Subject: Refuse grapple for our bunker cranes

We build overhead cranes for the bunkers of waste incinerators, and need a six-tine electro-hydraulic orange peel grapple to hang from them. It digs loose household refuse and drops it into the feed hopper. Fines and liquid may fall through. We sell about 12 cranes a year and aim to pay under €55,000 a grapple.

It should hold 1.5 m³, be rated for 1,500 kg and pass a proof test at 125% of that. Our hoist allows it 2.5 t of its own, oil included. Closed, it must pass a 2.5 m opening; open, it must stay within 3.4 m. Overall height may not exceed 2.7 m at any opening. Each tip should press with at least 7.5 kN throughout the swing. Closing may take 10 s and opening 6 s, for 20 bites an hour.

The crane gives 380 V, 60 Hz for one 15 kW motor, and 24 V DC for controls; motor starter and stop circuit are in our panel. Everything comes down one 24 mm cable with twelve control cores, from a reel that pulls on it all the time. Our fitters' gauges and spares suit a working pressure of 120 bar. The hoist ends in a shackle that needs an eye at least 60 mm wide and 80 mm high.

The bunker is wet, dusty and corrosive. The grapple often lands askew and must keep working at a lean of 40 degrees. It swings against concrete walls, which it must not chip. If power fails it must keep its load, yet a fitter must be able to let the load go. Filter and valves must be reachable without dismantling the grapple.

Your maker is a plate and welding shop. Its laser stops at 25 mm, and it has no furnace for stress relief and can't face-mill anything wider than 600 mm.

## Design

**From one bite to six cylinders**

The rated load is 1,500 × 9.81 = 14.7 kN. At the proof test, with the grapple at its full 2.5 t, the suspension carries (2,500 + 1,875) × 9.81 = 42.9 kN. The digging force is harder on the tines than the refuse is.

The crane offers one electric cable and no oil, so motor, pump and tank ride in the grapple. One central cylinder with links could drive all the tines. To match the thrust I settle on below it would need a bore of about 200 mm, and it would stand where motor and tank want to be. It would also stop every tine when one meets a hard lump. I give each tine its own cylinder on a shared circuit, so each presses equally and stops at its own angle.

The hinges lie 480 mm from the centre line, with the cylinders' head pins 750 mm above them. The rod pin is 265 mm from the hinge. Over a swing of 63 degrees the cylinder's arm runs from 219 mm (open) through 265 mm to 231 mm (shut). The tip is 1,276 mm from the hinge.

Two targets fix the bore:
- At 120 bar, a 63 mm bore gives 37.4 kN × 0.219 m / 1.276 m = 6.4 kN at the tip, too little.
- An 80 mm bore pushes 60.3 kN and gives 10.3 kN. I allow for friction and return pressure and count on 11 kN m at the hinge, or 8.6 kN.
- A 100 mm bore would swallow 13 litres over the 277 mm of travel.

Fifteen kilowatts at 120 bar buys about 60 l/min: 12 kW in the oil, 14 kW at the shaft. The 100 mm bore would take 13 s to close. Six 80 mm cylinders need 8.3 litres and 8.3 s. With 50 mm rods they open in 5.1 s.

**A drum that holds the power unit**

Motor, bell housing and pump are 500 + 188 + 138 = 826 mm long, so they can't lie across a drum of 734 mm inside. A wider drum would push the hinges out and spend the diameter. They stand upright, shaft down, with the pump in the oil. The tank is the lower drum and the motor room the upper. That leaves 47 mm over the motor for its fan, so I cut cooling slots in the three service covers. Six scuppers drain the motor room.

The suction strainer lies flat at the middle of the tank's floor, where leaning uncovers it last. The level switch acts only after 10 s, so slopping oil doesn't stop the motor.

The price and 12 a year rule out castings and their patterns. Drum and tines are mostly laser-cut S355, rolled where needed and welded. Apart from the tips, no plate exceeds 25 mm. The ears are bored first, and each pair is welded on a mandrel, which keeps its bores in line.

The tank roof will also distort, and the shop can't face it flat. The lid therefore seats on twelve 9 mm sleeves and squeezes a 12 mm rubber gasket by 3 mm, which follows an uneven roof.

**Tines**

Shells that meet all round would each be about 980 mm wide. Fines may fall through, so I make them 600 mm, which leaves gaps of about 330 mm at the widest place and lets each tine dig more easily. Each shell is 8 mm wear steel, rolled in one direction and braced by four folded gussets. The tip is flame cut from thick wear plate, because its root is 87 mm deep and beyond the laser.

The spine is a box of two 12 mm webs, shell and back plate. Its weak place is the hollow under the cylinder, about 173 mm deep. Shock valves open at 180 bar, where a cylinder bears 90.5 kN and the moment reaches at most 24 kN m. The two webs alone then see 24,000,000 / (24 × 173² / 6) = 200 MPa, against a yield of 355 MPa; fatigue at the welds must still be worked out.

A rubber strip stands 20 mm proud of each spine and meets the concrete first.

Steel stops take the ends of the swing, so the pistons never bottom; nearly 12 mm of stroke is left each way. Opening, the tine squeezes a rubber buffer by 5 mm and then lies on a bar. Closing, two heels under the shell's tail meet the floor plate only 100 mm below the hinge. With trapped oil at 180 bar that makes 209 kN at the heels and about 250 kN at the hinge. The 60 mm hinge pin then bends at about 300 MPa, so the pins are 42CrMo4; the model must still call for hardening. The tines turn on them in greased bronze bushes, with wipers against grit.

**Oil, cable and a safe way to open a hose**

Valves are a bought ISO 4401-05 stack on one milled manifold. Pilot-operated checks lock the cylinders when power fails. A bleed module on the locked side has a needle and a test coupling for each line. A fitter can see the trapped pressure and let it down with a dead motor before opening a hose. That frees a load only if the refuse pushes the tines open, for their own weight pulls them shut.

Two ring mains inside the drum feed twelve short hoses. This keeps long hoses out of the refuse, but packs the drum tightly.

The supply cable enters by a window, is cleated, and plugs into a terminal box. The reel's pull goes into an eye on a rib of the head through a cable stocking, with a slack loop after it. Neither is in the model yet, which lays the cable over a tine.

**Putting it together and getting back in**

The drum is welded, leak tested and painted, and the ring mains go in. Motor, pump, valves, filter and terminal box are built on the tank lid at the bench. That unit, about 225 kg, is lowered on three eye bolts along two guide pins. The head plate follows on twelve M20 bolts, then link, cylinders, tines, hoses and guards. Filter, filler and valves each have a hatch 165 mm wide in the clear and 335 mm high. The valve modules can leave by theirs with the head on.

**Check against the brief**

- Volume, 1.5 m³: about 1.55 m³ within the closed shells, taken as a round body up to the floor plate. What refuse does at the gaps is to be tested.
- Rated load and 125% proof: to be tested.
- Own mass, 2.5 t: estimated at 2.25 t with 90 kg of oil; to be weighed.
- Closed, 2.5 m: met, 2.20 m over the rubber.
- Open, 3.4 m: met, 3.08 m.
- Height, 2.7 m: met, 2.45 m over the link with the tips at their lowest, part way through the swing.
- Tip force, 7.5 kN: 8.6 kN at the shortest arm; friction is to be tested.
- Times, 10 s and 6 s: closing met by calculation, 8.3 s; opening takes 5.1 s if back pressure allows.
- 15 kW and 120 bar: met at working pressure. At the 140 bar relief setting the pump would want about 16 kW, but the pressure switches end the stroke at 120 bar.
- Twenty bites an hour: to be tested. The crane's panel stops the motor between bites, which means at least twenty starts an hour; thermistors only trip it, so the motor's maker must allow that many starts or the panel let it idle.
- Lean of 40 degrees: laid out for 45; to be tested.
- Shackle eye: met, 70 mm wide with 92 mm free above the lugs.
- Twelve control cores: met with ten; solenoids take three, switches five, thermistors two.
- Wet, dust and corrosion: motor IP55, terminal box IP66. The slots admit damp dust, so coating and cooling when fouled must be settled before release.
- Walls, holding and release, access: access is provided for; holding is to be tested. Whether the rubber spares the concrete must be worked out from the crane's speed, still to be asked for. Release needs a hand pump to drive the tines open, which isn't in the model yet.
- Price: not costed.

Weak spots remain. The hoses to the ring mains bend to R101 against a rating of R100, so their lengths must be held closely. Blind holes in the lid leave 2.2 mm of steel over the oil, so the drill needs a stop. While the tines open, 98 l/min returns through the manifold's 10 mm ways at about 21 m/s, which costs pressure. That loss must be worked out, as the switches would end the stroke early at 120 bar.

design.py (build123d, millimetres) builds the pieces and their assembly, and ends with product, the parts list, where each made piece names the folder of its shop programs. Its other words: bodies: what moves as one, the first standing still; joins: how the copies of a body hold; joints: a tree, each at 0 in the pose drawn; stops: copies that meet at the end of a range; loops: pins that close a linkage; cables: drawn only; order: each copy with the way it comes from, and how far; show: about six seconds of the product at work; stands: false if it is held, hung or bolted down; mounted: what a wall, door or bench holds; part_of: the larger machine; digs: goes into the ground; carries: the load of its use; yearly: how many are made in a year; spec: the ratings, loads, sizes and flows of such a product; drives: what moves each axis; tools: tool points with their payload; tolerances: datums, sizes and fits that matter, by piece. Part 1 of 3:

FILE: design.py
"""Crane-hung electro-hydraulic orange peel grapple for refuse: six tines, 1.5 m3, 15 kW, 120 bar."""

import math

from build123d import *


def polar(r, angle, centre=(0, 0)):
    return (centre[0] + r * math.cos(math.radians(angle)), centre[1] + r * math.sin(math.radians(angle)))


def bearing_of(a, b):
    return math.degrees(math.atan2(b[1] - a[1], b[0] - a[0]))


def touch(point, centre, r, hand):
    """The angle on a circle at which a line from the point touches it."""
    return bearing_of(centre, point) + hand * math.degrees(math.acos(r / math.dist(point, centre)))


def slope(angle):
    return math.tan(math.radians(angle))


TINES = 6
PITCH = 360 / TINES
SIDES = (1, -1)
PAYLOAD, PRESSURE, RELIEF, SHOCK, FLOW = 1500, 120, 140, 180, 60  # kg; bar at work, at the pump and in locked cylinders; l/min

# Tine, drawn open about its hinge: x outward, y up, z across
SPINE_HALF, WEB_T, NOSE_R, LOBE_R = 72, 12, 80, 52  # the spine is a box of two webs, shell and back plate; metal round the hinge and the rod pin
WEB_IN = SPINE_HALF - WEB_T
DIP, DIP_R, CREST_ANGLE, CREST_R = (275, 268), 120, 104, 60  # the hollow in the webs' upper edge that clears the cylinder
BACK_C, BACK_R, BACK_SLOPE = (500, -190), 540, 12  # the webs' outer arc, and the taper toward the tip
SHELL_C, SHELL_R, SHELL_T, SHELL_HALF, SHOULDER = (470, -250), 385, 8, 300, 85  # the shell's arc, its half width, and the angle at which it narrows
TAIL_HALF = SPINE_HALF - SHELL_T  # the shell's tail leaves an open corner on each web for its weld
TIP_ROOT, TIP_LENGTH, TIP_HALF, TIP_SLOPE = -745, 185, 12, 18
TIP_SPIGOT, TIP_PLAY, ROOT_GAP = 30, 1, 3  # webs and shell are clamped on the tip's spigot, which backs their welds; its play under the back plate, the welds' root gap
BEVEL, BOSS_BEVEL = 8, 6  # weld grooves of 45 degrees in plates and on the ends of bosses
PLATE_R, PLATE_T, PLATE_ARC, PLATE_FLAT, KNEE_R, KNEE = 505, 8, (-9, 102), 10, 80, 29  # the back plate under the bumper
BUMPER_T, BUMPER_BOLT_R, BUMPER_BOLTS, BUMPER_FIRST, BUMPER_STEP = 55, 522, 5, -6, 25.5  # it stands 20 proud of the webs; cross bolts, in degrees along the back
GUSSET_T, GUSSET_BEND, GUSSET_REACH, GUSSET_HEIGHT, GUSSET_FOOT = 5, 8, 172, 80, 85
GUSSET_ANGLES = (43, 3)  # along the shell's arc
HEEL_T, HEEL_DEPTH = 25, 112  # closing stops
STRIKE_T, STRIKE_SPAN = 20, (50, 145)  # flush between the webs' necks, it meets buffer and stop bar
BACK_TURN = polar(BACK_R, -BACK_SLOPE, BACK_C)
ROOT_IN = SHELL_C[0] + SHELL_R - SHELL_T
ROOT_OUT = BACK_TURN[0] - (BACK_TURN[1] - TIP_ROOT) * slope(BACK_SLOPE)

# Linkage: radius from the centre line, and height with the tips on the floor
LEVER, LEVER_ANGLE = 265, 51  # hinge to rod pin, tine open
SWING, POSE = 63, 39
HINGE_Z = polar(ROOT_OUT - TIP_LENGTH * slope(TIP_SLOPE), POSE)[1] + polar(TIP_LENGTH - TIP_ROOT, POSE)[0]
HINGE = (480, HINGE_Z)
HEAD_PIN = (485, HINGE_Z + 750)

# Drum
DRUM_R, TANK_T, DRUM_T, RING_T, FLANGE_R = 375, 10, 8, 20, 460
FLOOR_Z, WAIST_Z, HEAD_Z = HINGE_Z - 110, HINGE_Z + 305, HINGE_Z + 835  # undersides of the three rings
FLOOR_R, FLOOR_FLAT = 450, 440  # the flats are the closing stops
FLOOR_RIB_T, FLOOR_RIB_FOOT, FLOOR_RIB_HEIGHT, FLOOR_RIB_TOE = 12, 62, 90, 12  # one in each bay, between floor plate and tank
TANK_Z, DRUM_Z, ROOF_Z = FLOOR_Z + RING_T, WAIST_Z + RING_T, HEAD_Z + RING_T
HEAD_BOLT_R, HEAD_BOLT_ANGLE = 420, 16.5
WINDOW_AT, WINDOW_HALF, WINDOW_Z, WINDOW_CORNER = 270, 14.5, (DRUM_Z + 235, DRUM_Z + 415), 15
FRAME_T, FRAME_WIDTH = 10, 22
HATCHES, HATCH_HALF, HATCH_Z = (-30, 30, 90), 13, (DRUM_Z + 135, DRUM_Z + 470)  # service openings at filter and terminal box, filler, and valves
COVER_T, COVER_LAP, COVER_SCREW_IN, COVER_SCREW_DROP = 4, 30, 15, 50  # the upper screws stay below the head's nuts
VENTS, VENT_PITCH, VENT_HALF, VENT_H, VENT_CORNER = 4, 6, 0.9, 220, 4  # cooling slots in the covers, their pitch and half width in degrees
TANK_PORTS_AT, DRAIN_Z, GLASS_Z = 97, TANK_Z + 35, TANK_Z + 255  # 100 l of oil to the sight glass
TANK_SEAM, SCUPPER_HALF, SCUPPER_H, SCUPPER_DROP, SCUPPER_CORNER = 45, 7, 28, 3, 6  # six scuppers between the hinge ears drain the motor room
LEDGE_R, EARTH_AT = 325, (352, 300)  # the waist ring reaches inside the drum, and takes the earth screw
LUG_HEIGHT, LUG_R, LUG_T, LUG_IN = 95, 75, 25, 35  # the link leans 20 degrees and more between the lugs
LUG_OUT = LUG_IN + LUG_T
LUG_FOOT, TOE = 170, 15
RIB_T, RIB_LENGTH, RIB_HEIGHT, RIB_X = 20, 370, 85, 60  # eight ribs carry the load out over the drum's wall, to the bolt circle
CABLE_EYE_AT, CABLE_EYE_R, CABLE_EYE_D = 365, 24, 20  # the rib over the window takes the shackle of the crane's cable stocking
LINK_BAR, LINK_IN, LINK_PLAY = 35, (70, 197), 0.2  # 1 3/8 inch weldless end link; 92 of its eye stand free for the crane's hook or shackle
EAR_T, EAR_NOSE, EAR_TOP_R = 20, 78, 447  # hinge ears
HEAD_EAR_T, HEAD_EAR_IN, HEAD_EAR_DROP = 25, 17, 50  # cylinder ears
HEAD_EAR_OUT = HEAD_EAR_IN + HEAD_EAR_T
BRIDGE_T, BRIDGE_SPAN = 20, (-25, 90)
# Opening stops, measured along the webs' necks: the tine squeezes the buffer by a fifth and then lies on the steel bar
STOP_T, STOP_SPAN, BAR_T, BAR_W, BAR_AT = 25, (50, 145), 20, 25, 125
BUFFER_T, BUFFER_W, BUFFER_L, BUFFER_AT, BUFFER_SCREW, BUFFER_SEAT = 25, 50, 148, 78, 30, 10

# Pins and bushes
HINGE_D, HINGE_PLAY, EYE_D, EYE_PLAY, LEAD_IN = 60, 0.12, 45, 0.08, 1
BOSS_D, BOSS_HALF, BUSH_D, BUSH_L = 110, SPINE_HALF, 75, 72
BUSH_PRESS, BUSH_SHRINK = 0.09, 0.08  # the bore closes to its size as the bush is pressed in
COLLAR_D, COLLAR_T, COLLAR_LEAD = 96, 4, (6, 3)  # the bush's collar takes the thrust, and its bevel leads the tine in between the ears
GROOVES, GROOVE_D, GROOVE_DEPTH, GROOVE_L = 6, 12, 0.8, 56  # grease grooves along each bush, less than one swing apart, from its inner end
WIPER, WIPER_SEAT, WIPER_GRIP, WIPER_LIP = (HINGE_D, 68, 4), 4.5, 0.05, 0.3  # pin wiper in each bush's mouth: size, depth of its seat, press a side in seat and on pin
END_PLAY = 1.5  # a side: room for the ears to draw in as they are welded
EAR_IN = BOSS_HALF + COLLAR_T + END_PLAY
EAR_OUT = EAR_IN + EAR_T
ROD_BOSS_D, WELD_GAP = 64, 0.3
BROKEN, WELD_END = (LEAD_IN / 2, LEAD_IN), (BOSS_BEVEL, BOSS_BEVEL)  # run and rise of a turned end's outer edge
KEEPER_L, KEEPER_W, KEEPER_T, KEEPER_SCREW, KEEPER_BITE = 100, 30, 10, 34, 8
LINK_KEEPER_L, LINK_KEEPER_SCREW = 80, 25  # the link pin's keepers lie between the head's ribs
PIN_HEAD, PIN_TAIL, PIN_CHAMFER = 20, 4, 2  # how far a pin stands out at each end
SLOT_W, SLOT_DEPTH, SLOT_R = KEEPER_T + 1, KEEPER_BITE + 0.5, 0.5
GREASE_D, GREASE_THREAD, GREASE_DEPTH = 8, 10, 10

# Cylinder 80/50 x 300, from its head pin downward; the stops leave it 11 mm of stroke at each end
BORE, ROD_D, STROKE, BARREL_D, PISTON_L = 80, 50, 300, 92, 42
EYE_R, EYE_T, BALL_D, BALL_W = 51, 28, 68, 32  # GE45 spherical plain bearing
CAP_D, CAP_AT, CAP_END, BORE_AT, BARREL_END = 100, 62, 155, 80, 470
PORT_AT, PORT_OUT, PORT_HALF = 135, 18, 60
PORT_THREAD, PORT_DEPTH, PORT_STUD = 20.96, 17, 14  # G1/2
TUBE_D, TUBE_T, TUBE_SPAN, FEED_D = 102, 3, (80, 395), 14  # the rod's shield, and the pipe to the rod end
KEY_W, KEY_PLAY, SLOT_FLARE = 16, 2, (5, 12)  # the pipe's block runs on to the barrel's end as a key, and is still 20 into the shield's flared slot with the tine shut
ROD_THREAD, ROD_THREAD_L = 42, 22
HUB_R, GUTTER, OUTLET = 30, (72, 66), (44, 50)  # the shield's floor falls from the rod's hub to three outlets

# Guard, measured down its slope from the head pin
GUARD_LEAN, GUARD_OFF, GUARD_T, GUARD_BEND, GUARD_DEPTH = 21.5, 93, 5, 8, 42
GUARD_TOP, GUARD_END, GUARD_LEG, GUARD_SCREWS = -50, 416, 505, (2, 66)  # ends of its face and of its flanges
ARM_T, ARM_W, ARM_FOOT, ARM_ANGLE, ARM_SCREWS, ARM_END = 8, 55, (400, HINGE_Z + 246), 15, (0, 38), 20
FORK_SLOT, FORK_SHORT = 22, 25

# Power unit and piping inside the drum
TANK_ROOF_T, SEAT_Z = 25, DRUM_Z - 72  # the tank's roof lies below the waist, which leaves the motor's fan 47 mm to draw air
ROOF_GAP, ROOF_LEAD = 1.5, 5  # a side, for a rolled shell that is out of round; the roof's lead-in rounds it further
PIPS_AT, PIP_W = (30, 150, 270), 20  # three pips on the roof's rim centre it, so that its weld's gap is even
RESTS, REST_T, REST_W, REST_SNIPE = (0, 120, 240), 12, 30, 10  # bars that stand on the tank's floor and set the roof's height
SCUPPER_Z = (SEAT_Z - SCUPPER_DROP, SEAT_Z - SCUPPER_DROP + SCUPPER_H)
LID_R, LID_T, LID_FLAT, TANK_MOUTH, LID_SCREW_R, LID_SCREWS = 308, 20, 32, 274, 297, 12  # the flat passes the ring mains' inlets
# The lid seats on a sleeve round each screw and squeezes its gasket (NBR, 50 Shore A) by 3 mm, so that it still seals where the welded roof is 1.8 out of flat
GASKET_T, GASKET_R, SPACER_T, SPACER_D, SPACER_GRIP = 12, (277, 310), 9, (16, 10.5), 0.5
# Two pins in the roof locate the gasket, and take the lid before it reaches the ring mains
GUIDES_AT, GUIDE_R, GUIDE_D, GUIDE_H, GUIDE_PLAY = (0, 210), 293, 18, 270, 1
GUIDE_POINT, GUIDE_SPIGOT, GUIDE_FIT = (6, 25), (16, 33), 0.2  # diameter and length of its point and of its spigot, and the spigot's play
HOISTS_AT, HOIST_R, HOIST_THREAD = (12, 140, 250), 232, 12  # three eye bolts for a chain sling with legs of 2 m; each is rated 340 kg, the unit weighs 225
PITCHES, BLIND = {8: 1.25, 10: 1.5}, {8: 12, 10: 14}  # depths of the threads that stop short of the oil
LID_Z = SEAT_Z + SPACER_T
DECK_Z = LID_Z + LID_T
MOTOR_FLANGE, MOTOR_CIRCLE, MOTOR_SPIGOT, MOTOR_SHAFT, MOTOR_SHAFT_L = 350, 300, 250, 42, 110  # IEC 160 B5, FF300
MOTOR_FLANGE_T, MOTOR_L, MOTOR_R, MOTOR_BOX_AT = 15, 500, 158, 180
BELL_L, BELL_FLANGE_T, BELL_FLOOR, BELL_THREAD, BELL_SPIGOT = 188, 26, 26, 20, 260  # VDMA 24561; the pump's holes are blind
BELL_RING, PUMP_RING, BLOCK_RING = (266, 4, 5.4, 3.1), (106, 3, 4, 2.3), (41, 3, 4, 2.3)  # O-rings: bore and cord, width and depth of the groove
MOTOR_Z = DECK_Z + BELL_FLANGE_T
PUMP_Z = MOTOR_Z - BELL_L
PUMP_PILOT, PUMP_BOLTS, PUMP_SHAFT, PUMP_SHAFT_L = 101.6, 146, 22.2, 41.3  # SAE B, two bolts
PUMP_FLANGE_T, PUMP_L, PUMP_PORT, SUCTION_AT, SUCTION_THREAD = 13, 138, (55, 75), 25, 42
STRAINER_D, STRAINER_H, STRAINER_NECK = 160, 35, 12  # it lies 25 over the middle of the floor, and stays 140 under the oil at a lean of 45 degrees
COUPLING_D, COUPLING_GAP, HUB_L = 95, 26, (50, 40)
BLOCK, BLOCK_R, BLOCK_SCREW, BLOCK_SINK = (120, 90, 100), 240, (47, 33), 9  # manifold
VALVE_SCREW, WAY_D = (27, 23), 11  # ISO 4401-05
PORT_P, PORT_A, PORT_B, PORT_T = (0, 16.7), (-10.3, 1.6), (10.3, 1.6), (-23.8, -9.5)  # ISO 4401-05
LINES = ((PORT_B, 76, 1), (PORT_A, 34, 1), (PORT_T, 55, -1))  # port, height of its way out, end of the block
LINE_THREAD, LINE_DEPTH, LINE_STUD = 22, 17, 14  # ISO 9974 M22x1.5, sealed on the face
BRANCH_THREAD, BRANCH_DEPTH, BRANCH_STUD = 16, 14, 12  # ISO 9974 M16x1.5, sealed on the face
# Adapters from those ports to the 24 degree cones of ISO 8434-1 (12L and 18L): stud and its length, flats, body, the cone's thread and its length, bore
BRANCH_ADAPTER, LINE_ADAPTER = (BRANCH_THREAD, BRANCH_STUD, 22, 10.5, 18, 11, 9), (LINE_THREAD, LINE_STUD, 27, 11, 26, 12, 14)
NUT_GAP, CHECK_L = 2, 75  # between an adapter's body and the hose's swivel nut; the body of the check valve
GAUGE_THREAD, GAUGE_DEPTH, GAUGE_STUD, GAUGE_X = 13.16, 13, 12, 13  # G1/4 ports of the test couplings
MODULES = {"Shock valve": 50, "Throttle valve": 50, "Bleed valve": 40, "Pilot check valve": 50, "Relief valve": 50, "Pressure switch plate": 40}  # heights, from the manifold up
VALVE_SEAT, STUD_GRIP = 30, 10  # with the nuts off, the solenoid valve clears its studs after 40, and it and each module leave by the hatch
STUD_L = sum(MODULES.values()) + VALVE_SEAT + 2 * STUD_GRIP
PUMP_ELBOW, HOSE_BEND, HOSE_STRAIGHT = 35, 115, 36  # the pump's hose: the drop of its elbows, its bends on the centre line, and the straight behind each ferrule
FILTER_AT, FILTER_R, FILTER_BOWL, FILTER_HEAD, FILTER_DIP = HATCHES[0], 226, 89, 96, 330
FILTER_LUG, FILTER_LUG_AT, FILTER_LUG_T = 57.5, 45, 10
FILLER_AT, FILLER_R, FILLER_H, PROBE_AT, PROBE_R = HATCHES[1], 210, 240, 125, 200
# The stand holds the terminal box behind the filter's hatch, 240 over the filter, and the cable cleat behind the window; x runs along it, away from the window
STAND_AT, STAND_R, STAND_T, STAND_BEND, STAND_W, STAND_FOOT, STAND_SCREW, COLUMN_X = 320, 185, 10, 15, 120, 85, (40, 62), -85
BOX, BOX_X, BOX_Z, BOX_SCREW, BOX_LUG_T = (120, 76, 160), 50, DRUM_Z + 385, (45, 90), 6
PLUG_Z, PLUG_D, PLUG_L, PLUG_THREAD, INLET_L, PLUG_GRIP = DRUM_Z + 340, 69, 130, 63.5, 30, 16  # MIL-DTL-5015 shell 40, thread 2 1/2-16 UN
SUPPLY_D, CLEAT_X, CLEAT, CLEAT_SCREW = 24, -162, (85, 30, BOX[1] / 2), 30
TRIM_AT, TRIM_HALF, TRIM_T, TRIM_LEG, TRIM_GRIP = WINDOW_AT + 6, 5, 3, 12, 0.3  # rubber on the window's sill, under the supply cable
MAIN_R, MAIN_D, MAIN_WALL, MAIN_Z, BRANCH_ANGLE = 328, 30, 4, (DRUM_Z + 74, DRUM_Z + 38), 12  # two ring mains feed all six cylinders
INLET_AT = 186  # their inlets lie one over the other, far enough round from the manifold for the bends of both hoses
MAIN_SEAM, MAIN_ARC = 45, 359.98
SOCKET_D, SOCKET_L, BRANCH_BORE = 24, 15, 10  # weld-on socket of a branch, saddled to the tube; it ends 9 inside the drum's wall
SADDLE = MAIN_D / 2 - math.sqrt(MAIN_D**2 - SOCKET_D**2) / 2  # how far its horns reach down the tube's flanks
PORT_BOSS_D, PORT_BOSS_L, PORT_SPIGOT, SPIGOT_L, LINE_BORE = 30, 24, 20, 6, 14  # weld-on socket of the drain and the sight glass
INLET_SOCKET_L, INLET_NECK = 26, (2, 5)  # an inlet's socket narrows to the saddle of a branch
COMBS, COMB_T, COMB_BEND, COMB_IN, COMB_R, COMB_FOOT = (90, 210, 330), 4, 5, 331, 362, 42  # brackets of the ring mains
COMB_SCREW, COMB_HOLE, COMB_WASHER = (351, 28), 14, (21, 8.4, 4)  # the wide holes let the hoops be shifted by 3 to their ports
RISER_R, RISER_TOP, RISER_HOLE, HOSE_D, LINE_D, HOSE_TILT = 420, DRUM_Z + 123, 40, 20, 24, 60  # elbows through the drum wall, with 7 of room all round, and hoses
CLEAR = {6: 6.6, 8: 9, 10: 11, 12: 13.5, 16: 17.5, 20: 22}  # clearance holes

BASE = (Align.CENTER, Align.CENTER, Align.MIN)
HANG = (Align.CENTER, Align.CENTER, Align.MAX)


def rod_pin(shut):
    return polar(LEVER, LEVER_ANGLE - shut, HINGE)


def reach(shut):
    """Between the cylinder's pins, with the tine so many degrees from open."""
    return math.dist(HEAD_PIN, rod_pin(shut))


def lean(shut):
    return bearing_of(HEAD_PIN, rod_pin(shut)) + 90


def on_guard(down, out):
    return polar(out, GUARD_LEAN, polar(down, GUARD_LEAN - 90, HEAD_PIN))


def corners(x, y):
    return [(sx * x, sy * y) for sx in SIDES for sy in SIDES]


LOBE = polar(LEVER, LEVER_ANGLE)
TAIL_ANGLE = bearing_of((0, 0), SHELL_C) + math.degrees(math.acos(-(SHELL_R + NOSE_R) / math.hypot(*SHELL_C)))
NECK_ANGLE = LEVER_ANGLE - math.degrees(math.asin((NOSE_R - LOBE_R) / LEVER))
TAIL_L = math.dist(polar(SHELL_R, TAIL_ANGLE, SHELL_C), polar(-NOSE_R, TAIL_ANGLE))
BLADE_L = SHELL_C[1] - TIP_ROOT
BUMPER_ANGLES = [BUMPER_FIRST + k * BUMPER_STEP for k in range(BUMPER_BOLTS)]
HEAD_BOLTS = [polar(HEAD_BOLT_R, k * PITCH + s * HEAD_BOLT_ANGLE) for k in range(TINES) for s in SIDES]
LID_HOLES = [(max(x, LID_FLAT - LID_SCREW_R), y) for x, y in (polar(LID_SCREW_R, (k + 0.5) * 360 / LID_SCREWS) for k in range(LID_SCREWS))]
MOTOR_HOLES = [polar(MOTOR_CIRCLE / 2, 45 + 90 * k) for k in range(4)]
BLOCK_HOLES = [(x, BLOCK_R + y) for x, y in corners(*BLOCK_SCREW)]
FILTER_HOLES = [polar(s * FILTER_LUG, FILTER_AT + FILTER_LUG_AT, polar(FILTER_R, FILTER_AT)) for s in SIDES]
GUIDE_HOLES, HOIST_HOLES = [polar(GUIDE_R, a) for a in GUIDES_AT], [polar(HOIST_R, a) for a in HOISTS_AT]
STAND_HOLES = [polar(COLUMN_X + s * STAND_SCREW[0], STAND_AT + 90, polar(STAND_R + STAND_SCREW[1], STAND_AT)) for s in SIDES]
BOX_HOLES = [(BOX_X + x, BOX_Z - DECK_Z + z) for x, z in corners(*BOX_SCREW)]
CLEAT_HOLES = [(CLEAT_X, PLUG_Z - DECK_Z + s * CLEAT_SCREW) for s in SIDES]
COMB_HOLES = [polar(COMB_SCREW[1], a + 90, polar(COMB_SCREW[0], a)) for a in COMBS]
ARM_HOLES = [polar(s, ARM_ANGLE, ARM_FOOT) for s in ARM_SCREWS]
BRANCHES = [k * PITCH + BRANCH_ANGLE for k in range(TINES)]
HINGE_KEEPER, ROD_KEEPER, HEAD_KEEPER, LINK_KEEPER = 90, LEVER_ANGLE + 180, 180, 270  # the side of its pin on which each keeper and grease hole lies
COVER_HALF = HATCH_HALF + math.degrees(COVER_LAP / DRUM_R)
COVER_Z = (HATCH_Z[0] - COVER_LAP, HATCH_Z[1] + COVER_LAP)
COVER_HOLES = [(s * (COVER_HALF - math.degrees(COVER_SCREW_IN / DRUM_R)), z) for s in SIDES for z in (COVER_Z[0] + COVER_SCREW_IN, COVER_Z[1] - COVER_SCREW_DROP)]
VENT_Z, VENT_AT = [(sum(COVER_Z) + s * VENT_H) / 2 for s in (-1, 1)], [(k - (VENTS - 1) / 2) * VENT_PITCH for k in range(VENTS)]
FRAME_HALF = WINDOW_HALF + math.degrees(FRAME_WIDTH / DRUM_R)
FRAME_Z = (WINDOW_Z[0] - FRAME_WIDTH, WINDOW_Z[1] + FRAME_WIDTH)
RISER_HOLES = [(s * a, z) for s, z in zip(SIDES, MAIN_Z) for a in BRANCHES]


def keeper_offset(d):
    return d / 2 - KEEPER_BITE + KEEPER_W / 2


def keeper_holes(pin, d, side, screw=KEEPER_SCREW):
    return [polar(s * screw, side + 90, polar(keeper_offset(d), side, pin)) for s in SIDES]


LUG_HOLES = keeper_holes((0, LUG_HEIGHT), HINGE_D, LINK_KEEPER, LINK_KEEPER_SCREW)


def radial(angle, r, z):
    """A place on the drum whose z points outward and whose x points up."""
    return Plane((*polar(r, angle), z), x_dir=(0, 0, 1), z_dir=(*polar(1, angle), 0)).location


def sector(r0, r1, half, heights, corner):
    """A curved panel about +x with round corners."""
    with BuildPart() as p:
        with BuildSketch(Plane.XZ.rotated((0, 0, -half))):
            Polygon((r0, heights[0]), (r1, heights[0]), (r1, heights[1]), (r0, heights[1]), align=None)
        revolve(axis=Axis.Z, revolution_arc=2 * half)
        fillet([e for e in p.edges().filter_by(GeomType.LINE) if abs(e.tangent_at(0).Z) < 0.5], corner)
    return p.part


def turned(*profile):
    """A solid of revolution about z from points (radius, z)."""
    with BuildPart() as p:
        with BuildSketch(Plane.XZ):
            Polygon(*profile, align=None)
        revolve(axis=Axis.Z)
    return p.part


def through(points, d):
    """Holes in the sketch that is open."""
    with Locations(*points):
        Circle(d / 2, mode=Mode.SUBTRACT)


def pin_bore(at, d):
    """A bore in the plate that is open, with its lead-in on the underside, where the pin enters."""
    with Locations(Location((*at, 0), (180, 0, 0))):
        CounterSinkHole(d / 2, d / 2 + LEAD_IN, counter_sink_angle=90)


# ---------------------------------------------------------------- drum


def make_floor_plate():
    with BuildPart() as p:
        with BuildSketch():
            Circle(FLOOR_R)
            RegularPolygon(FLOOR_FLAT, TINES, major_radius=False, rotation=PITCH / 2, mode=Mode.INTERSECT)
        extrude(amount=RING_T)
    return p.part


def make_tank_shell():
    with BuildPart() as p:
        with BuildSketch():
            Circle(DRUM_R)
            Circle(DRUM_R - TANK_T, mode=Mode.SUBTRACT)
        extrude(amount=WAIST_Z - TANK_Z)
        with Locations(*[radial(TANK_PORTS_AT, DRUM_R, z - TANK_Z) for z in (DRAIN_Z, GLASS_Z)]):  # drain and sight glass
            Cylinder((PORT_SPIGOT + WELD_GAP) / 2, 4 * TANK_T, mode=Mode.SUBTRACT)
        with Locations(*[Location((0, 0, -TANK_Z), k * PITCH) for k in range(TINES)]):
            add(sector(DRUM_R - 2 * TANK_T, DRUM_R + TANK_T, SCUPPER_HALF, SCUPPER_Z, SCUPPER_CORNER), mode=Mode.SUBTRACT)
    return p.part


def rib(length, height, t, toe):
    """A gusset with its square corner at the origin."""
    with BuildPart() as p:
        with BuildSketch():
            Polygon((0, 0), (length, 0), (length, toe), (toe, height), (0, height), align=None)
        extrude(amount=t)
    return p.part


def make_floor_rib():
    return rib(FLOOR_RIB_FOOT, FLOOR_RIB_HEIGHT, FLOOR_RIB_T, FLOOR_RIB_TOE)


def make_waist_ring():
    with BuildPart() as p:
        with BuildSketch():
            Circle(FLANGE_R)
            Circle(LEDGE_R, mode=Mode.SUBTRACT)
            through(COMB_HOLES + [polar(*EARTH_AT)], 8)
        extrude(amount=RING_T)
    return p.part


def make_motor_drum():
    with BuildPart() as p:
        with BuildSketch():
            Circle(DRUM_R)
            Circle(DRUM_R - DRUM_T, mode=Mode.SUBTRACT)
        extrude(amount=HEAD_Z - DRUM_Z)
        inner, outer = DRUM_R - 2 * DRUM_T, DRUM_R + DRUM_T
        with Locations(Location((0, 0, -DRUM_Z), WINDOW_AT)):
            add(sector(inner, outer, WINDOW_HALF, WINDOW_Z, WINDOW_CORNER), mode=Mode.SUBTRACT)
        with Locations(*[Location((0, 0, -DRUM_Z), a) for a in HATCHES]):
            add(sector(inner, outer, HATCH_HALF, HATCH_Z, WINDOW_CORNER), mode=Mode.SUBTRACT)
        with Locations(*[radial(a, DRUM_R, z - DRUM_Z) for a, z in RISER_HOLES]):
            Cylinder(RISER_HOLE / 2, 4 * DRUM_T, mode=Mode.SUBTRACT)
        with Locations(*[radial(h + a, DRUM_R, z - DRUM_Z) for h in HATCHES for a, z in COVER_HOLES]):
            Cylinder(8 / 2, 4 * DRUM_T, mode=Mode.SUBTRACT)
    return p.part


def make_window_frame():
    with BuildPart() as p:
        add(sector(DRUM_R, DRUM_R + FRAME_T, FRAME_HALF, FRAME_Z, 2 * WINDOW_CORNER))
        add(sector(DRUM_R - FRAME_T, DRUM_R + 2 * FRAME_T, WINDOW_HALF, WINDOW_Z, WINDOW_CORNER), mode=Mode.SUBTRACT)
    return p.part


def make_service_cover():
    with BuildPart() as p:
        add(sector(DRUM_R, DRUM_R + COVER_T, COVER_HALF, COVER_Z, WINDOW_CORNER))
        with Locations(*[Rot(0, 0, a) for a in VENT_AT]):
            add(sector(DRUM_R - COVER_T, DRUM_R + 2 * COVER_T, VENT_HALF, VENT_Z, VENT_CORNER), mode=Mode.SUBTRACT)
        with Locations(*[radial(a, DRUM_R, z) for a, z in COVER_HOLES]):
            Cylinder(CLEAR[8] / 2, 4 * COVER_T, mode=Mode.SUBTRACT)
    return p.part


def make_head_ring():
    with BuildPart() as p:
        with BuildSketch():
            Circle(FLANGE_R)
            Circle(DRUM_R - DRUM_T, mode=Mode.SUBTRACT)
            through(HEAD_BOLTS, 20)
        extrude(amount=RING_T)
    return p.part


def make_head_plate():
    with BuildPart() as p:
        with BuildSketch():
            Circle(FLANGE_R)
            through(HEAD_BOLTS, CLEAR[20])
        extrude(amount=RING_T)
    return p.part


def make_lifting_lug():
    """One of a pair."""
    eye, foot = (0, LUG_HEIGHT), (LUG_FOOT, TOE)
    flank = touch(foot, eye, LUG_R, 1)
    with BuildPart() as p:
        with BuildSketch():
            with BuildLine():
                Polyline(polar(LUG_R, 180 - flank, eye), (-LUG_FOOT, TOE), (-LUG_FOOT, 0), (LUG_FOOT, 0), foot, polar(LUG_R, flank, eye))
                CenterArc(eye, LUG_R, flank, 180 - 2 * flank)
            make_face()
            through(LUG_HOLES, 12)
        extrude(amount=LUG_T)
        pin_bore(eye, HINGE_D)
    return p.part


def make_lug_rib():
    return rib(RIB_LENGTH, RIB_HEIGHT, RIB_T, TOE)


def make_cable_rib():
    """A rib that ends in an eye, just inside the head's rim."""
    eye = (CABLE_EYE_AT, CABLE_EYE_R)
    crown = touch((TOE, RIB_HEIGHT), eye, CABLE_EYE_R, -1)
    with BuildPart() as p:
        with BuildSketch():
            with BuildLine():
                Polyline(polar(CABLE_EYE_R, crown, eye), (TOE, RIB_HEIGHT), (0, RIB_HEIGHT), (0, 0), (CABLE_EYE_AT, 0))
                CenterArc(eye, CABLE_EYE_R, -90, crown + 90)
            make_face()
            through([eye], CABLE_EYE_D)
        extrude(amount=RIB_T)
    return p.part


def bush(outside, bore, length, low=BROKEN, high=BROKEN):
    """A plain bush with a lead-in at each end of its bore; low and high are the run and rise of its outer edges."""
    r, b = outside / 2, bore / 2
    return turned((b + LEAD_IN, 0), (r - low[0], 0), (r, low[1]), (r, length - high[1]), (r - high[0], length), (b + LEAD_IN, length), (b, length - LEAD_IN), (b, LEAD_IN))


def ear_skew(inner, t):
    """How far round the drum an ear's middle lies from its station."""
    return math.degrees(math.asin((inner + t / 2) / DRUM_R))


def ear_seat(inner, t, side):
    """The plane in which an ear's back edge touches the drum: x runs up the edge, and z into the drum. The ear's outer face looks along side * z."""
    x, z = polar(1, side * ear_skew(inner, t))
    return Plane((DRUM_R * x, 0, t / 2), x_dir=(0, 1, 0), z_dir=(-x, 0, -z))


def ear_back(inner, t):
    """The back edge as it is cut, before its seat is milled."""
    return math.sqrt(DRUM_R**2 - (inner + t) ** 2) - 1


def hinge_ear_plate():
    wall = ear_back(EAR_IN, EAR_T)
    foot, top = (FLOOR_FLAT - 5, TANK_Z), (EAR_TOP_R, WAIST_Z)
    low, high = touch(foot, HINGE, EAR_NOSE, 1), touch(top, HINGE, EAR_NOSE, -1)
    with BuildPart() as p:
        with BuildSketch():
            with BuildLine():
                Polyline(polar(EAR_NOSE, high, HINGE), top, (wall, WAIST_Z), (wall, TANK_Z), foot, polar(EAR_NOSE, low, HINGE))
                CenterArc(HINGE, EAR_NOSE, low, high - low)
            make_face()
            through(keeper_holes(HINGE, HINGE_D, HINGE_KEEPER) + ARM_HOLES, 12)
        extrude(amount=EAR_T)
        pin_bore(HINGE, HINGE_D)
    return p.part


def hinge_ear(side):
    # Its back edge is bevelled to lie on the tank, within 0.2 at both faces, and takes a fillet on each
    with BuildPart() as p:
        add(hinge_ear_plate())
        split(bisect_by=ear_seat(EAR_IN, EAR_T, side), keep=Keep.BOTTOM)
    return p.part


def make_hinge_ear_left():
    return hinge_ear(1)


def make_hinge_ear_right():
    return hinge_ear(-1)


BRIDGE_OFF = GUARD_OFF - GUARD_T - BRIDGE_T


def guard_top(out):
    """How far down the guard's slope the underside of the head ring lies, so far out from the head pin."""
    return (on_guard(0, out)[1] - HEAD_Z) / math.cos(math.radians(GUARD_LEAN))


def cylinder_ear_plate():
    wall = ear_back(HEAD_EAR_IN, HEAD_EAR_T)
    throat = on_guard(HEAD_EAR_DROP, -BRIDGE_OFF)
    with BuildPart() as p:
        with BuildSketch() as s:
            Polygon((wall, DRUM_Z), (FLANGE_R - 10, DRUM_Z), throat, on_guard(HEAD_EAR_DROP, BRIDGE_OFF), on_guard(guard_top(BRIDGE_OFF), BRIDGE_OFF),
                    (wall, HEAD_Z), align=None)
            fillet(s.vertices().sort_by_distance(throat)[0], 12)
            fillet(s.vertices().sort_by(Axis.X)[-1], 20)
            through(keeper_holes(HEAD_PIN, EYE_D, HEAD_KEEPER), 12)
        extrude(amount=HEAD_EAR_T)
        pin_bore(HEAD_PIN, EYE_D)
    return p.part


def cylinder_ear(side):
    # Its back edge is bevelled to lie on the drum; no torch reaches between a pair, so the whole weld lies in a groove on the outer face
    seat = ear_seat(HEAD_EAR_IN, HEAD_EAR_T, side)
    with BuildPart() as p:
        add(cylinder_ear_plate())
        split(bisect_by=seat, keep=Keep.BOTTOM)
        split(bisect_by=Plane(seat.location * Pos(0, side * (BEVEL - HEAD_EAR_T / 2)) * Rot(side * 45, 0, 0)), keep=Keep.BOTTOM)
    return p.part


def make_cylinder_ear_left():
    return cylinder_ear(1)


def make_cylinder_ear_right():
    return cylinder_ear(-1)


def make_ear_bridge():
    """Ties the noses of two cylinder ears and takes the guard's screws."""
    half = HEAD_EAR_OUT + 10
    with BuildPart() as p:
        with BuildSketch():
            with Locations((sum(BRIDGE_SPAN) / 2, 0)):
                RectangleRounded(BRIDGE_SPAN[1] - BRIDGE_SPAN[0], 2 * half, 8)
            through([(s, 0) for s in GUARD_SCREWS], 12)
        extrude(amount=BRIDGE_T)
    return p.part


def make_stop_plate():
    with BuildPart() as p:
        with BuildSketch():
            with Locations((sum(STOP_SPAN) / 2, 0)):
                Rectangle(STOP_SPAN[1] - STOP_SPAN[0], 2 * EAR_IN)
            through([(BUFFER_AT, s * BUFFER_SCREW) for s in SIDES], 12)
        extrude(amount=STOP_T)
    return p.part


def make_stop_bar():
    with BuildPart() as p:
        Box(BAR_W, 2 * SPINE_HALF, BAR_T, align=BASE)
    return p.part


def make_buffer():
    with BuildPart() as p:
        Box(BUFFER_W, BUFFER_L, BUFFER_T, align=BASE)
        fillet(p.edges().filter_by(Axis.Y).group_by(Axis.Z)[-1], 5)
        with Locations(*[(0, s * BUFFER_SCREW, BUFFER_T) for s in SIDES]):
            CounterBoreHole(CLEAR[12] / 2, 15, BUFFER_T - BUFFER_SEAT)
    return p.part


# ---------------------------------------------------------------- tine


def make_web():
    crest = polar(BACK_R, CREST_ANGLE, BACK_C)
    lobe = touch(DIP, LOBE, LOBE_R, 1)
    neck = NECK_ANGLE + 90
    with BuildPart() as p:
        with BuildSketch() as s:
            with BuildLine():
                CenterArc((0, 0), NOSE_R, neck, TAIL_ANGLE + 180 - neck)
                Line(polar(-NOSE_R, TAIL_ANGLE), polar(SHELL_R, TAIL_ANGLE, SHELL_C))
                CenterArc(SHELL_C, SHELL_R, 0, TAIL_ANGLE)
                Polyline(polar(SHELL_R, 0, SHELL_C), (ROOT_IN + SHELL_T, TIP_ROOT), (ROOT_OUT, TIP_ROOT), BACK_TURN)
                CenterArc(BACK_C, BACK_R, -BACK_SLOPE, CREST_ANGLE + BACK_SLOPE)
                Polyline(crest, DIP, polar(LOBE_R, lobe, LOBE))
                CenterArc(LOBE, LOBE_R, lobe, neck - lobe)
                Line(polar(LOBE_R, neck, LOBE), polar(NOSE_R, neck))
            make_face()
            fillet(s.vertices().sort_by_distance(DIP)[0], DIP_R)
            fillet(s.vertices().sort_by_distance(crest)[0], CREST_R)
            through([(0, 0)], BOSS_D + WELD_GAP)
            through([LOBE], ROD_BOSS_D + WELD_GAP)
            through(keeper_holes(LOBE, EYE_D, ROD_KEEPER), 12)
            through([polar(BUMPER_BOLT_R, a, BACK_C) for a in BUMPER_ANGLES], CLEAR[12])
        extrude(amount=WEB_T)
    return p.part


def make_shell():
    """Rolled in one direction; pointed toward the tip, and narrowed from the shoulders to the spine."""
    inner = SHELL_R - SHELL_T
    with BuildPart() as p:
        with BuildSketch():
            with BuildLine():
                Polyline(polar(SHELL_R, 0, SHELL_C), (ROOT_IN + SHELL_T, TIP_ROOT), (ROOT_IN, TIP_ROOT), polar(inner, 0, SHELL_C))
                CenterArc(SHELL_C, inner, 0, TAIL_ANGLE)
                Line(polar(inner, TAIL_ANGLE, SHELL_C), polar(SHELL_R, TAIL_ANGLE, SHELL_C))
                CenterArc(SHELL_C, SHELL_R, 0, TAIL_ANGLE)
            make_face()
        extrude(amount=SHELL_HALF, both=True)
        with BuildSketch(Plane.YZ.offset(ROOT_IN - SHELL_T)):
            for s in SIDES:
                Polygon((TIP_ROOT, s * SPINE_HALF), (SHELL_C[1], s * SHELL_HALF), (TIP_ROOT, s * SHELL_HALF), align=None)
        extrude(amount=3 * SHELL_T, mode=Mode.SUBTRACT)
        # A straight cut in the flat winds round the rolled plate.
        rate = (TAIL_ANGLE - SHOULDER) / (SHELL_HALF - TAIL_HALF)
        run = SHELL_HALF - TAIL_HALF + 20
        start = TAIL_ANGLE + 10 * rate
        for s in SIDES:
            with BuildSketch(Plane.XY.offset(s * (TAIL_HALF - 10)), mode=Mode.PRIVATE) as wedge:
                Polygon(polar(inner / 2, start, SHELL_C), polar(1.5 * SHELL_R, start, SHELL_C), polar(1.5 * SHELL_R, start + 60, SHELL_C),
                        polar(inner / 2, start + 60, SHELL_C), align=None)
            add(Solid.extrude_linear_with_rotation(wedge.sketch.face(), (*SHELL_C, s * (TAIL_HALF - 10)), (0, 0, s * run), -s * rate * run), mode=Mode.SUBTRACT)
        with BuildSketch():
            Polygon(polar(inner, TAIL_ANGLE, SHELL_C), polar(SHELL_R, TAIL_ANGLE, SHELL_C), polar(-NOSE_R, TAIL_ANGLE), polar(-NOSE_R - SHELL_T, TAIL_ANGLE),
                    align=None)
        extrude(amount=TAIL_HALF, both=True)
    return p.part


PLATE_LOW = (polar(PLATE_R - PLATE_T, PLATE_ARC[0], BACK_C)[1] - TIP_ROOT) / math.cos(math.radians(PLATE_ARC[0]))
PLATE_LOW -= PLATE_T * slope(-PLATE_ARC[0])
KNEE_C = polar(PLATE_FLAT, PLATE_ARC[1] + 90, polar(PLATE_R - KNEE_R, PLATE_ARC[1], BACK_C))
KNEE_END = PLATE_ARC[1] + KNEE
KNEE_OFF = math.hypot(*KNEE_C) * math.cos(math.radians(bearing_of((0, 0), KNEE_C) - KNEE_END)) + KNEE_R
PLATE_HIGH = math.sqrt(math.hypot(*polar(KNEE_R, KNEE_END, KNEE_C)) ** 2 - KNEE_OFF**2) - math.sqrt((BOSS_D / 2) ** 2 - KNEE_OFF**2)


def make_back_plate():
    """Closes the spine between the webs, from the tip over the back and under the rod eye to the hinge boss."""
    low, high = PLATE_ARC
    with BuildPart() as p:
        with BuildSketch():
            with BuildLine():
                ends = []
                for t in (0, PLATE_T):
                    a, b = polar(PLATE_R - t, low, BACK_C), polar(KNEE_R - t, KNEE_END, KNEE_C)
                    ends.append((polar(PLATE_LOW, low - 90, a), polar(PLATE_HIGH, KNEE_END + 90, b)))
                    Line(ends[-1][0], a)
                    CenterArc(BACK_C, PLATE_R - t, low, high - low)
                    Line(polar(PLATE_R - t, high, BACK_C), polar(KNEE_R - t, high, KNEE_C))
                    CenterArc(KNEE_C, KNEE_R - t, high, KNEE)
                    Line(b, ends[-1][1])
                for pair in zip(*ends):
                    Line(*pair)
            make_face()
        extrude(amount=WEB_IN, both=True)
    return p.part


def make_bumper():
    # A straight strip that its bolts hold to the curve; drawn and made as it sits
    low, high = PLATE_ARC
    with BuildPart() as p:
        with BuildSketch():
            with BuildLine():
                for r in (PLATE_R, PLATE_R + BUMPER_T):
                    CenterArc((0, 0), r, low, high - low)
                for a in PLATE_ARC:
                    Line(polar(PLATE_R, a), polar(PLATE_R + BUMPER_T, a))
            make_face()
            through([polar(BUMPER_BOLT_R, a) for a in BUMPER_ANGLES], CLEAR[12])
        extrude(amount=WEB_IN, both=True)
    return p.part


SPIGOT_Z = (SHELL_T, math.floor(polar(PLATE_LOW, PLATE_ARC[0] - 90, polar(PLATE_R - PLATE_T, PLATE_ARC[0], BACK_C))[0] - ROOT_IN - TIP_PLAY))


def tip_outline():
    """Spigot, bevels toward the webs, and point."""
    bevel = (WEB_T + ROOT_GAP) / (1 + (SPINE_HALF - TIP_HALF) / TIP_LENGTH)
    flank = [(-TIP_SPIGOT, WEB_IN), (ROOT_GAP, WEB_IN), (bevel, WEB_IN + bevel - ROOT_GAP), (TIP_LENGTH, TIP_HALF)]
    return [(x, -y) for x, y in flank] + flank[::-1]


def make_tip():
    """Its inner face lies on z = 0, and it points along +x. It stops on the back plate, and is welded through the whole of both webs and the shell."""
    root, (low, high) = ROOT_OUT - ROOT_IN, SPIGOT_Z
    with BuildPart() as p:
        with BuildSketch():
            Polygon(*tip_outline(), align=None)
        extrude(amount=root)
        with BuildSketch(Plane.XZ):
            Polygon((0, root), (TIP_LENGTH, root - TIP_LENGTH * slope(TIP_SLOPE)), (TIP_LENGTH, root), align=None)
            Polygon((-TIP_SPIGOT, high), (0, high), (0, root), (-TIP_SPIGOT, root), align=None)
            Polygon((-TIP_SPIGOT, 0), (ROOT_GAP + low, 0), (ROOT_GAP, low), (-TIP_SPIGOT, low), align=None)
        extrude(amount=SPINE_HALF, both=True, mode=Mode.SUBTRACT)
    return p.part


# A gusset is a half pyramid in the corner of web and shell. In that corner's frame x runs out from the web, y along the shell, z up from the shell.
RIDGE = Plane((0, 0, GUSSET_HEIGHT), x_dir=(GUSSET_REACH, 0, -GUSSET_HEIGHT), z_dir=(GUSSET_HEIGHT, 0, GUSSET_REACH))
GUSSET_SAG = SHELL_R - math.sqrt(SHELL_R**2 - GUSSET_FOOT**2)
GUSSET_FOLD = math.degrees(math.atan2((GUSSET_HEIGHT + GUSSET_SAG) * RIDGE.z_dir.Z, GUSSET_FOOT))  # each facet's fall from the ridge
GUSSET_SETBACK = GUSSET_BEND * slope(GUSSET_FOLD)


def facet_outline(on_blade):
    """Apex, foot, a point on the shell and nose of one facet: along the ridge, and down from it."""
    fold = math.radians(GUSSET_FOLD)

    def on_shell(down):
        y = down * math.cos(fold)
        turn = math.radians(GUSSET_ANGLES[1])
        if on_blade and y > SHELL_R * math.sin(turn):
            z = (SHELL_R - y * math.sin(turn)) / math.cos(turn) - SHELL_R
        else:
            z = math.sqrt(SHELL_R**2 - y**2) - SHELL_R
        return (z - GUSSET_HEIGHT + down * math.sin(fold) * RIDGE.z_dir.Z) / RIDGE.x_dir.Z

    def on_web(down):
        return down * math.sin(fold) * RIDGE.z_dir.X / RIDGE.x_dir.X

    foot = GUSSET_FOOT / math.cos(fold)
    for _ in range(30):
        foot += (on_shell(foot) - on_web(foot)) / 2
    middle = (foot + GUSSET_SETBACK) / 2
    return (on_web(GUSSET_SETBACK), GUSSET_SETBACK), (on_web(foot), foot), (on_shell(middle), middle), (on_shell(GUSSET_SETBACK), GUSSET_SETBACK)


def gusset(blade_side):
    """Folded along x; the facet on blade_side (+1, -1, or 0 for none) stands on the flat part of the shell."""
    centre = (0, -GUSSET_BEND / math.cos(math.radians(GUSSET_FOLD)))
    apex, _, _, nose = facet_outline(False)
    with BuildPart() as p:
        with BuildSketch(Plane.YZ.offset(apex[0])):
            with BuildLine():
                for r in (GUSSET_BEND, GUSSET_BEND + GUSSET_T):
                    CenterArc(centre, r, 90 - GUSSET_FOLD, 2 * GUSSET_FOLD)
                for s in SIDES:
                    Line(polar(GUSSET_BEND, 90 + s * GUSSET_FOLD, centre), polar(GUSSET_BEND + GUSSET_T, 90 + s * GUSSET_FOLD, centre))
            make_face()
        extrude(amount=nose[0] - apex[0], dir=(1, 0, 0))
        for s in SIDES:
            facet = Plane.XY.rotated((-s * GUSSET_FOLD, 0, 0))
            a, foot, middle, b = [(x, s * y) for x, y in facet_outline(s == blade_side)]
            with BuildSketch(facet):
                with BuildLine():
                    Polyline(b, a, foot)
                    if s == blade_side:
                        Polyline(foot, middle, b)
                    else:
                        ThreePointArc(foot, middle, b)
                make_face()
            extrude(amount=GUSSET_T, dir=facet.z_dir)
    return p.part


def make_upper_gusset():
    return gusset(0)


def make_lower_gusset_left():
    return gusset(1)


def make_lower_gusset_right():
    return gusset(-1)


def make_hinge_boss():
    return bush(BOSS_D, BUSH_D, 2 * BOSS_HALF, WELD_END, WELD_END)


def make_rod_boss():
    return bush(ROD_BOSS_D, EYE_D, SPINE_HALF - HEAD_EAR_IN, high=WELD_END)


def make_closing_stop():
    """A wedge under the shell's tail, drawn with the tine shut: its heel meets the floor plate."""
    tail = TAIL_ANGLE - SWING
    start, x = polar(-NOSE_R - SHELL_T, tail), FLOOR_FLAT - HINGE[0]
    heel = start[1] + (x - start[0]) * slope(tail - 90)
    with BuildPart() as p:
        with BuildSketch():
            Polygon((x, heel), (x, -HEEL_DEPTH - 10), (x + 60, -HEEL_DEPTH - 10), (x + 60, heel + 60 * slope(tail - 90)), align=None)
        extrude(amount=HEEL_T)
    return p.part


def make_spine_cap():
    # Shuts the spine between the hinge boss and the shell against water
    with BuildPart() as p:
        Box(NOSE_R - BOSS_D / 2, 2 * WEB_IN, PLATE_T, align=(Align.MIN, Align.CENTER, Align.MIN))
    return p.part


def strike_plate_blank():
    with BuildPart() as p:
        Box(STRIKE_SPAN[1] - STRIKE_SPAN[0], 2 * WEB_IN, STRIKE_T, align=(Align.MIN, Align.CENTER, Align.MIN))
    return p.part


def make_strike_plate():
    """Its striking face lies on z = 0, with a weld groove along each web."""
    with BuildPart() as p:
        add(strike_plate_blank())
        chamfer(p.edges().filter_by(Axis.X).group_by(Axis.Z)[0], BEVEL)
    return p.part


GROOVE_AT = [polar((HINGE_D + BUSH_SHRINK - GROOVE_D) / 2 + GROOVE_DEPTH, k * 360 / GROOVES) for k in range(GROOVES)]


def make_hinge_bush():
    """Its collar's thrust face lies on z = 0. The grooves take grease from the room between the two bushes, and end short of the wiper."""
    r, b, collar, seat, (run, rise) = (BUSH_D + BUSH_PRESS) / 2, (HINGE_D + BUSH_SHRINK) / 2, COLLAR_D / 2, WIPER[1] / 2, COLLAR_LEAD
    with BuildPart() as p:
        add(turned((seat + LEAD_IN / 2, 0), (collar - run, 0), (collar, rise), (collar, COLLAR_T), (r, COLLAR_T), (r, BUSH_L - LEAD_IN), (r - LEAD_IN / 2, BUSH_L),
                   (b + LEAD_IN, BUSH_L), (b, BUSH_L - LEAD_IN), (b, WIPER_SEAT + LEAD_IN), (b + LEAD_IN, WIPER_SEAT), (seat, WIPER_SEAT), (seat, LEAD_IN / 2)))
        with Locations(*[(*at, BUSH_L) for at in GROOVE_AT]):
            Cylinder(GROOVE_D / 2, GROOVE_L, align=HANG, mode=Mode.SUBTRACT)
    return p.part

def pin(d, play, half, greased=True):
    """A keeper's slot lies toward +x, at the face z = -half. It is greased from its tail (+z); if it isn't, it has a second slot there."""
    r, low, high, c = (d - play) / 2, -half - PIN_HEAD, half + (PIN_TAIL if greased else PIN_HEAD), PIN_CHAMFER
    with BuildPart() as p:
        add(turned((0, low), (r - c / 2, low), (r, low + c), (r, high - c), (r - c / 2, high), (0, high)))
        with BuildSketch(Plane.XZ):
            with Locations(*[(d / 2, s * (half + KEEPER_T / 2)) for s in ((-1,) if greased else SIDES)]):
                RectangleRounded(2 * SLOT_DEPTH, SLOT_W, SLOT_R)
        extrude(amount=d, both=True, mode=Mode.SUBTRACT)
        if greased:
            add(drilled(GREASE_D, high + GREASE_D / 2 + 1, GREASE_THREAD, 1, GREASE_DEPTH).moved(Pos(0, 0, high)), mode=Mode.SUBTRACT)
            Cylinder(GREASE_D / 2, d, rotation=(0, 90, 0), align=BASE, mode=Mode.SUBTRACT)
    return p.part


def drilled(d, depth, thread=0, pitch=0, thread_depth=0, angle=140):
    """The room of a drilled hole below z = 0 with its point, and a tapped mouth if it has one."""
    point = slope(90 - angle / 2)
    profile = [(d / 2, -depth), (0, -depth - point * d / 2), (0, 0)]
    if not thread:
        return turned((d / 2, 0), *profile)
    core, deep = (thread - pitch) / 2, thread_depth + 3 * pitch
    mouth = [(thread / 2, 0), (thread / 2, -thread_depth), (core, -thread_depth), (core, -deep)]
    if not d:
        return turned(*mouth, (0, -deep - point * core), (0, 0))
    return turned(*mouth, (d / 2, -deep - point * (core - d / 2)), *profile)


def make_hinge_pin():
    return pin(HINGE_D, HINGE_PLAY, EAR_OUT)


def make_rod_pin():
    return pin(EYE_D, EYE_PLAY, SPINE_HALF)


def make_head_pin():
    return pin(EYE_D, EYE_PLAY, HEAD_EAR_OUT)


def make_link_pin():
    """It nearly fills the link's crown. The link pulls it up, away from its two keepers, which lie under it as in DIN 15058."""
    return pin(HINGE_D, HINGE_PLAY, LUG_OUT, greased=False)


def keeper_plate(length, screw):
    with BuildPart() as p:
        with BuildSketch():
            RectangleRounded(KEEPER_W, length, 4)
            through([(0, s * screw) for s in SIDES], CLEAR[12])
        extrude(amount=KEEPER_T)
    return p.part


def make_keeper():
    return keeper_plate(KEEPER_L, KEEPER_SCREW)


def make_link_keeper():
    return keeper_plate(LINK_KEEPER_L, LINK_KEEPER_SCREW)


# ---------------------------------------------------------------- guard

GUARD_CORNER = GUARD_BEND + GUARD_T


def guard_flange():
    """Down the slope, and inward from the guard's face."""
    return (GUARD_TOP, GUARD_CORNER), (GUARD_LEG, GUARD_CORNER), (GUARD_LEG, GUARD_DEPTH), (guard_top(GUARD_OFF - GUARD_DEPTH), GUARD_DEPTH)


def make_guard():
    """A shallow channel: x runs down its slope, and its flanges rise toward the drum."""
    with BuildPart() as p:
        with BuildSketch(Plane.YZ.offset(GUARD_TOP)):
            with Locations((0, GUARD_DEPTH)):
                RectangleRounded(2 * EAR_OUT, 2 * GUARD_DEPTH, GUARD_CORNER)
                RectangleRounded(2 * (EAR_OUT - GUARD_T), 2 * (GUARD_DEPTH - GUARD_T), GUARD_BEND, mode=Mode.SUBTRACT)
            Rectangle(2 * EAR_OUT, 2 * GUARD_CORNER, mode=Mode.INTERSECT)
        extrude(amount=GUARD_END - GUARD_TOP, dir=(1, 0, 0))
        for s in SIDES:
            with BuildSketch(Plane.XZ.offset(s * EAR_OUT)):
                Polygon(*guard_flange(), align=None)
            extrude(amount=GUARD_T, dir=(0, s, 0))
        with Locations(*[(s, 0, GUARD_T) for s in GUARD_SCREWS]):
            Hole(CLEAR[12] / 2)
    return p.part


def make_guard_arm():
    skew = ARM_ANGLE - GUARD_LEAN
    face = on_guard(0, GUARD_OFF - GUARD_T)
    length = math.dist(ARM_FOOT, face) * math.cos(math.radians(bearing_of(ARM_FOOT, face) - GUARD_LEAN)) / math.cos(math.radians(skew))
    half = ARM_W / 2
    with BuildPart() as p:
        with BuildSketch() as s:
            Polygon((-ARM_END, -half), (length - half * slope(skew), -half), (length + half * slope(skew), half), (-ARM_END, half), align=None)
            fillet(s.vertices(), 6)
            through([(x, 0) for x in ARM_SCREWS], CLEAR[12])
        extrude(amount=ARM_T)
    return p.part


def make_guard_fork():
    """Its slot slides onto a head bolt."""
    bolt = polar(HEAD_BOLT_R, HEAD_BOLT_ANGLE)
    length = on_guard(guard_top(GUARD_OFF), GUARD_OFF)[0] - FORK_SHORT - bolt[0]
    half = bolt[1] - EAR_OUT
    with BuildPart() as p:
        with BuildSketch() as s:
            Polygon((-ARM_END, -half), (length, -half), (length, half), (-ARM_END, half), align=None)
            fillet(s.vertices(), 3)
            with Locations((-ARM_END, 0)):
                SlotCenterToCenter(2 * ARM_END + 2, FORK_SLOT, mode=Mode.SUBTRACT)
        extrude(amount=ARM_T)
    return p.part


# ---------------------------------------------------------------- tank lid, manifold and ring mains


def lid_shape(r):
    """A circle with a flat toward -x."""
    with BuildSketch() as s:
        Circle(r)
        with Locations((LID_FLAT, 0)):
            Rectangle(2 * r, 3 * r, mode=Mode.INTERSECT)
    return s.sketch


def blind(points, z, d):
    """Tapped holes that don't go through, in the part that is open."""
    with Locations(*[(*at, z) for at in points]):
        add(drilled(0, 0, d, PITCHES[d], BLIND[d], 118), mode=Mode.SUBTRACT)


def groove(ring, z):
    """The room of an O-ring in a face that looks down at z."""
    bore, _, width, depth = ring
    return turned((bore / 2, z), (bore / 2 + width, z), (bore / 2 + width, z + depth), (bore / 2, z + depth))


TANK_ROOF_R, PIP_R = DRUM_R - TANK_T - ROOF_GAP, DRUM_R - TANK_T - WELD_GAP / 2


def tank_roof_blank():
    with BuildPart() as p:
        with BuildSketch():
            Circle(TANK_ROOF_R)
            with Locations(*[Location(polar(TANK_ROOF_R, a), a) for a in PIPS_AT]):
                Rectangle(PIP_W, PIP_W)
            Circle(PIP_R, mode=Mode.INTERSECT)
            add(lid_shape(TANK_MOUTH), mode=Mode.SUBTRACT)
        extrude(amount=TANK_ROOF_T)
    return p.part


def make_tank_roof():
    with BuildPart() as p:
        add(tank_roof_blank())
        add(turned((PIP_R - ROOF_LEAD, 0), (PIP_R + ROOF_LEAD, 0), (PIP_R + ROOF_LEAD, 2 * ROOF_LEAD)), mode=Mode.SUBTRACT)
        with Locations(*[(*at, TANK_ROOF_T) for at in GUIDE_HOLES]):
            Hole((GUIDE_SPIGOT[0] + GUIDE_FIT) / 2)
        blind(LID_HOLES, TANK_ROOF_T, 10)
    return p.part


def make_roof_rest():
    """Its back lies on x = 0, and its foot is sniped to clear the floor's weld."""
    height = SEAT_Z - TANK_ROOF_T - TANK_Z
    with BuildPart() as p:
        with BuildSketch():
            Polygon((-REST_W, 0), (-REST_SNIPE, 0), (0, REST_SNIPE), (0, height), (-REST_W, height), align=None)
        extrude(amount=REST_T)
    return p.part


def make_guide_pin():
    """Its shoulder stands on z = 0; its spigot goes through the roof and is welded oil-tight under it."""
    r, (point, taper), (spigot, length) = GUIDE_D / 2, GUIDE_POINT, GUIDE_SPIGOT
    return turned((0, -length), (spigot / 2 - LEAD_IN, -length), (spigot / 2, LEAD_IN - length), (spigot / 2, 0), (r, 0), (r, GUIDE_H - taper), (point / 2, GUIDE_H),
                  (0, GUIDE_H))


def make_lid_gasket():
    """As it is cut, before the lid squeezes it; it grips the sleeves, so that none drops into the tank."""
    with BuildPart() as p:
        with BuildSketch():
            add(lid_shape(GASKET_R[1]))
            add(lid_shape(GASKET_R[0]), mode=Mode.SUBTRACT)
            through(LID_HOLES, SPACER_D[0] - SPACER_GRIP)
            through(GUIDE_HOLES, GUIDE_D + GUIDE_PLAY / 2)
        extrude(amount=GASKET_T)
    return p.part


def make_tank_lid():
    """Only the motor's four screws and the three eye bolts go through to the oil; their thread lock seals them."""
    with BuildPart() as p:
        with BuildSketch():
            add(lid_shape(LID_R))
            Circle(BELL_SPIGOT / 2 + 0.5, mode=Mode.SUBTRACT)
            through(LID_HOLES, CLEAR[10])
            through(GUIDE_HOLES, GUIDE_D + GUIDE_PLAY)
            through(HOIST_HOLES, HOIST_THREAD)
            through(MOTOR_HOLES, 16)
            through([(PORT_P[0], BLOCK_R - PORT_P[1])], 36)
            through([polar(FILTER_R, FILTER_AT)], FILTER_BOWL + 2)
            through([polar(FILLER_R, FILLER_AT)], 27)
            through([polar(PROBE_R, PROBE_AT)], LINE_THREAD)
        extrude(amount=LID_T)
        blind(BLOCK_HOLES + FILTER_HOLES + STAND_HOLES, LID_T, 8)
    return p.part


def line_port(port, z, end):
    """Where a way leaves an end of the manifold; its z points outward."""
    return Plane((end * BLOCK[0] / 2, port[1], z), x_dir=(0, 0, 1), z_dir=(end, 0, 0)).location


def make_manifold():
    """P rises from the pump through the lid; A, B and T leave by the ends."""
    top = BLOCK[2]
    with BuildPart() as p:
        Box(*BLOCK, align=BASE)
        with Locations(PORT_P):
            add(groove(BLOCK_RING, 0), mode=Mode.SUBTRACT)
        with Locations(Location((*PORT_P, 0), (180, 0, 0))):
            add(drilled(WAY_D, top + 1, LINE_THREAD, 1.5, LINE_DEPTH), mode=Mode.SUBTRACT)
        for port, z, end in LINES:
            with Locations((*port, top)):
                add(drilled(WAY_D, top - z + WAY_D / 2 + 1), mode=Mode.SUBTRACT)
            with Locations(line_port(port, z, end)):
                add(drilled(WAY_D - 1, BLOCK[0] / 2 - end * port[0], LINE_THREAD, 1.5, LINE_DEPTH), mode=Mode.SUBTRACT)
        with Locations(*[(*at, top) for at in corners(*VALVE_SCREW)]):
            add(drilled(0, 0, 6, 1, 12), mode=Mode.SUBTRACT)
        with Locations(*[(*at, top) for at in corners(*BLOCK_SCREW)]):
            CounterBoreHole(CLEAR[8] / 2, 7.5, BLOCK_SINK)
    return p.part


INLET_SEAT = math.sqrt((MAIN_R - MAIN_D / 2) ** 2 - (SOCKET_D / 2) ** 2)  # inside the hoop a socket rests on its rim
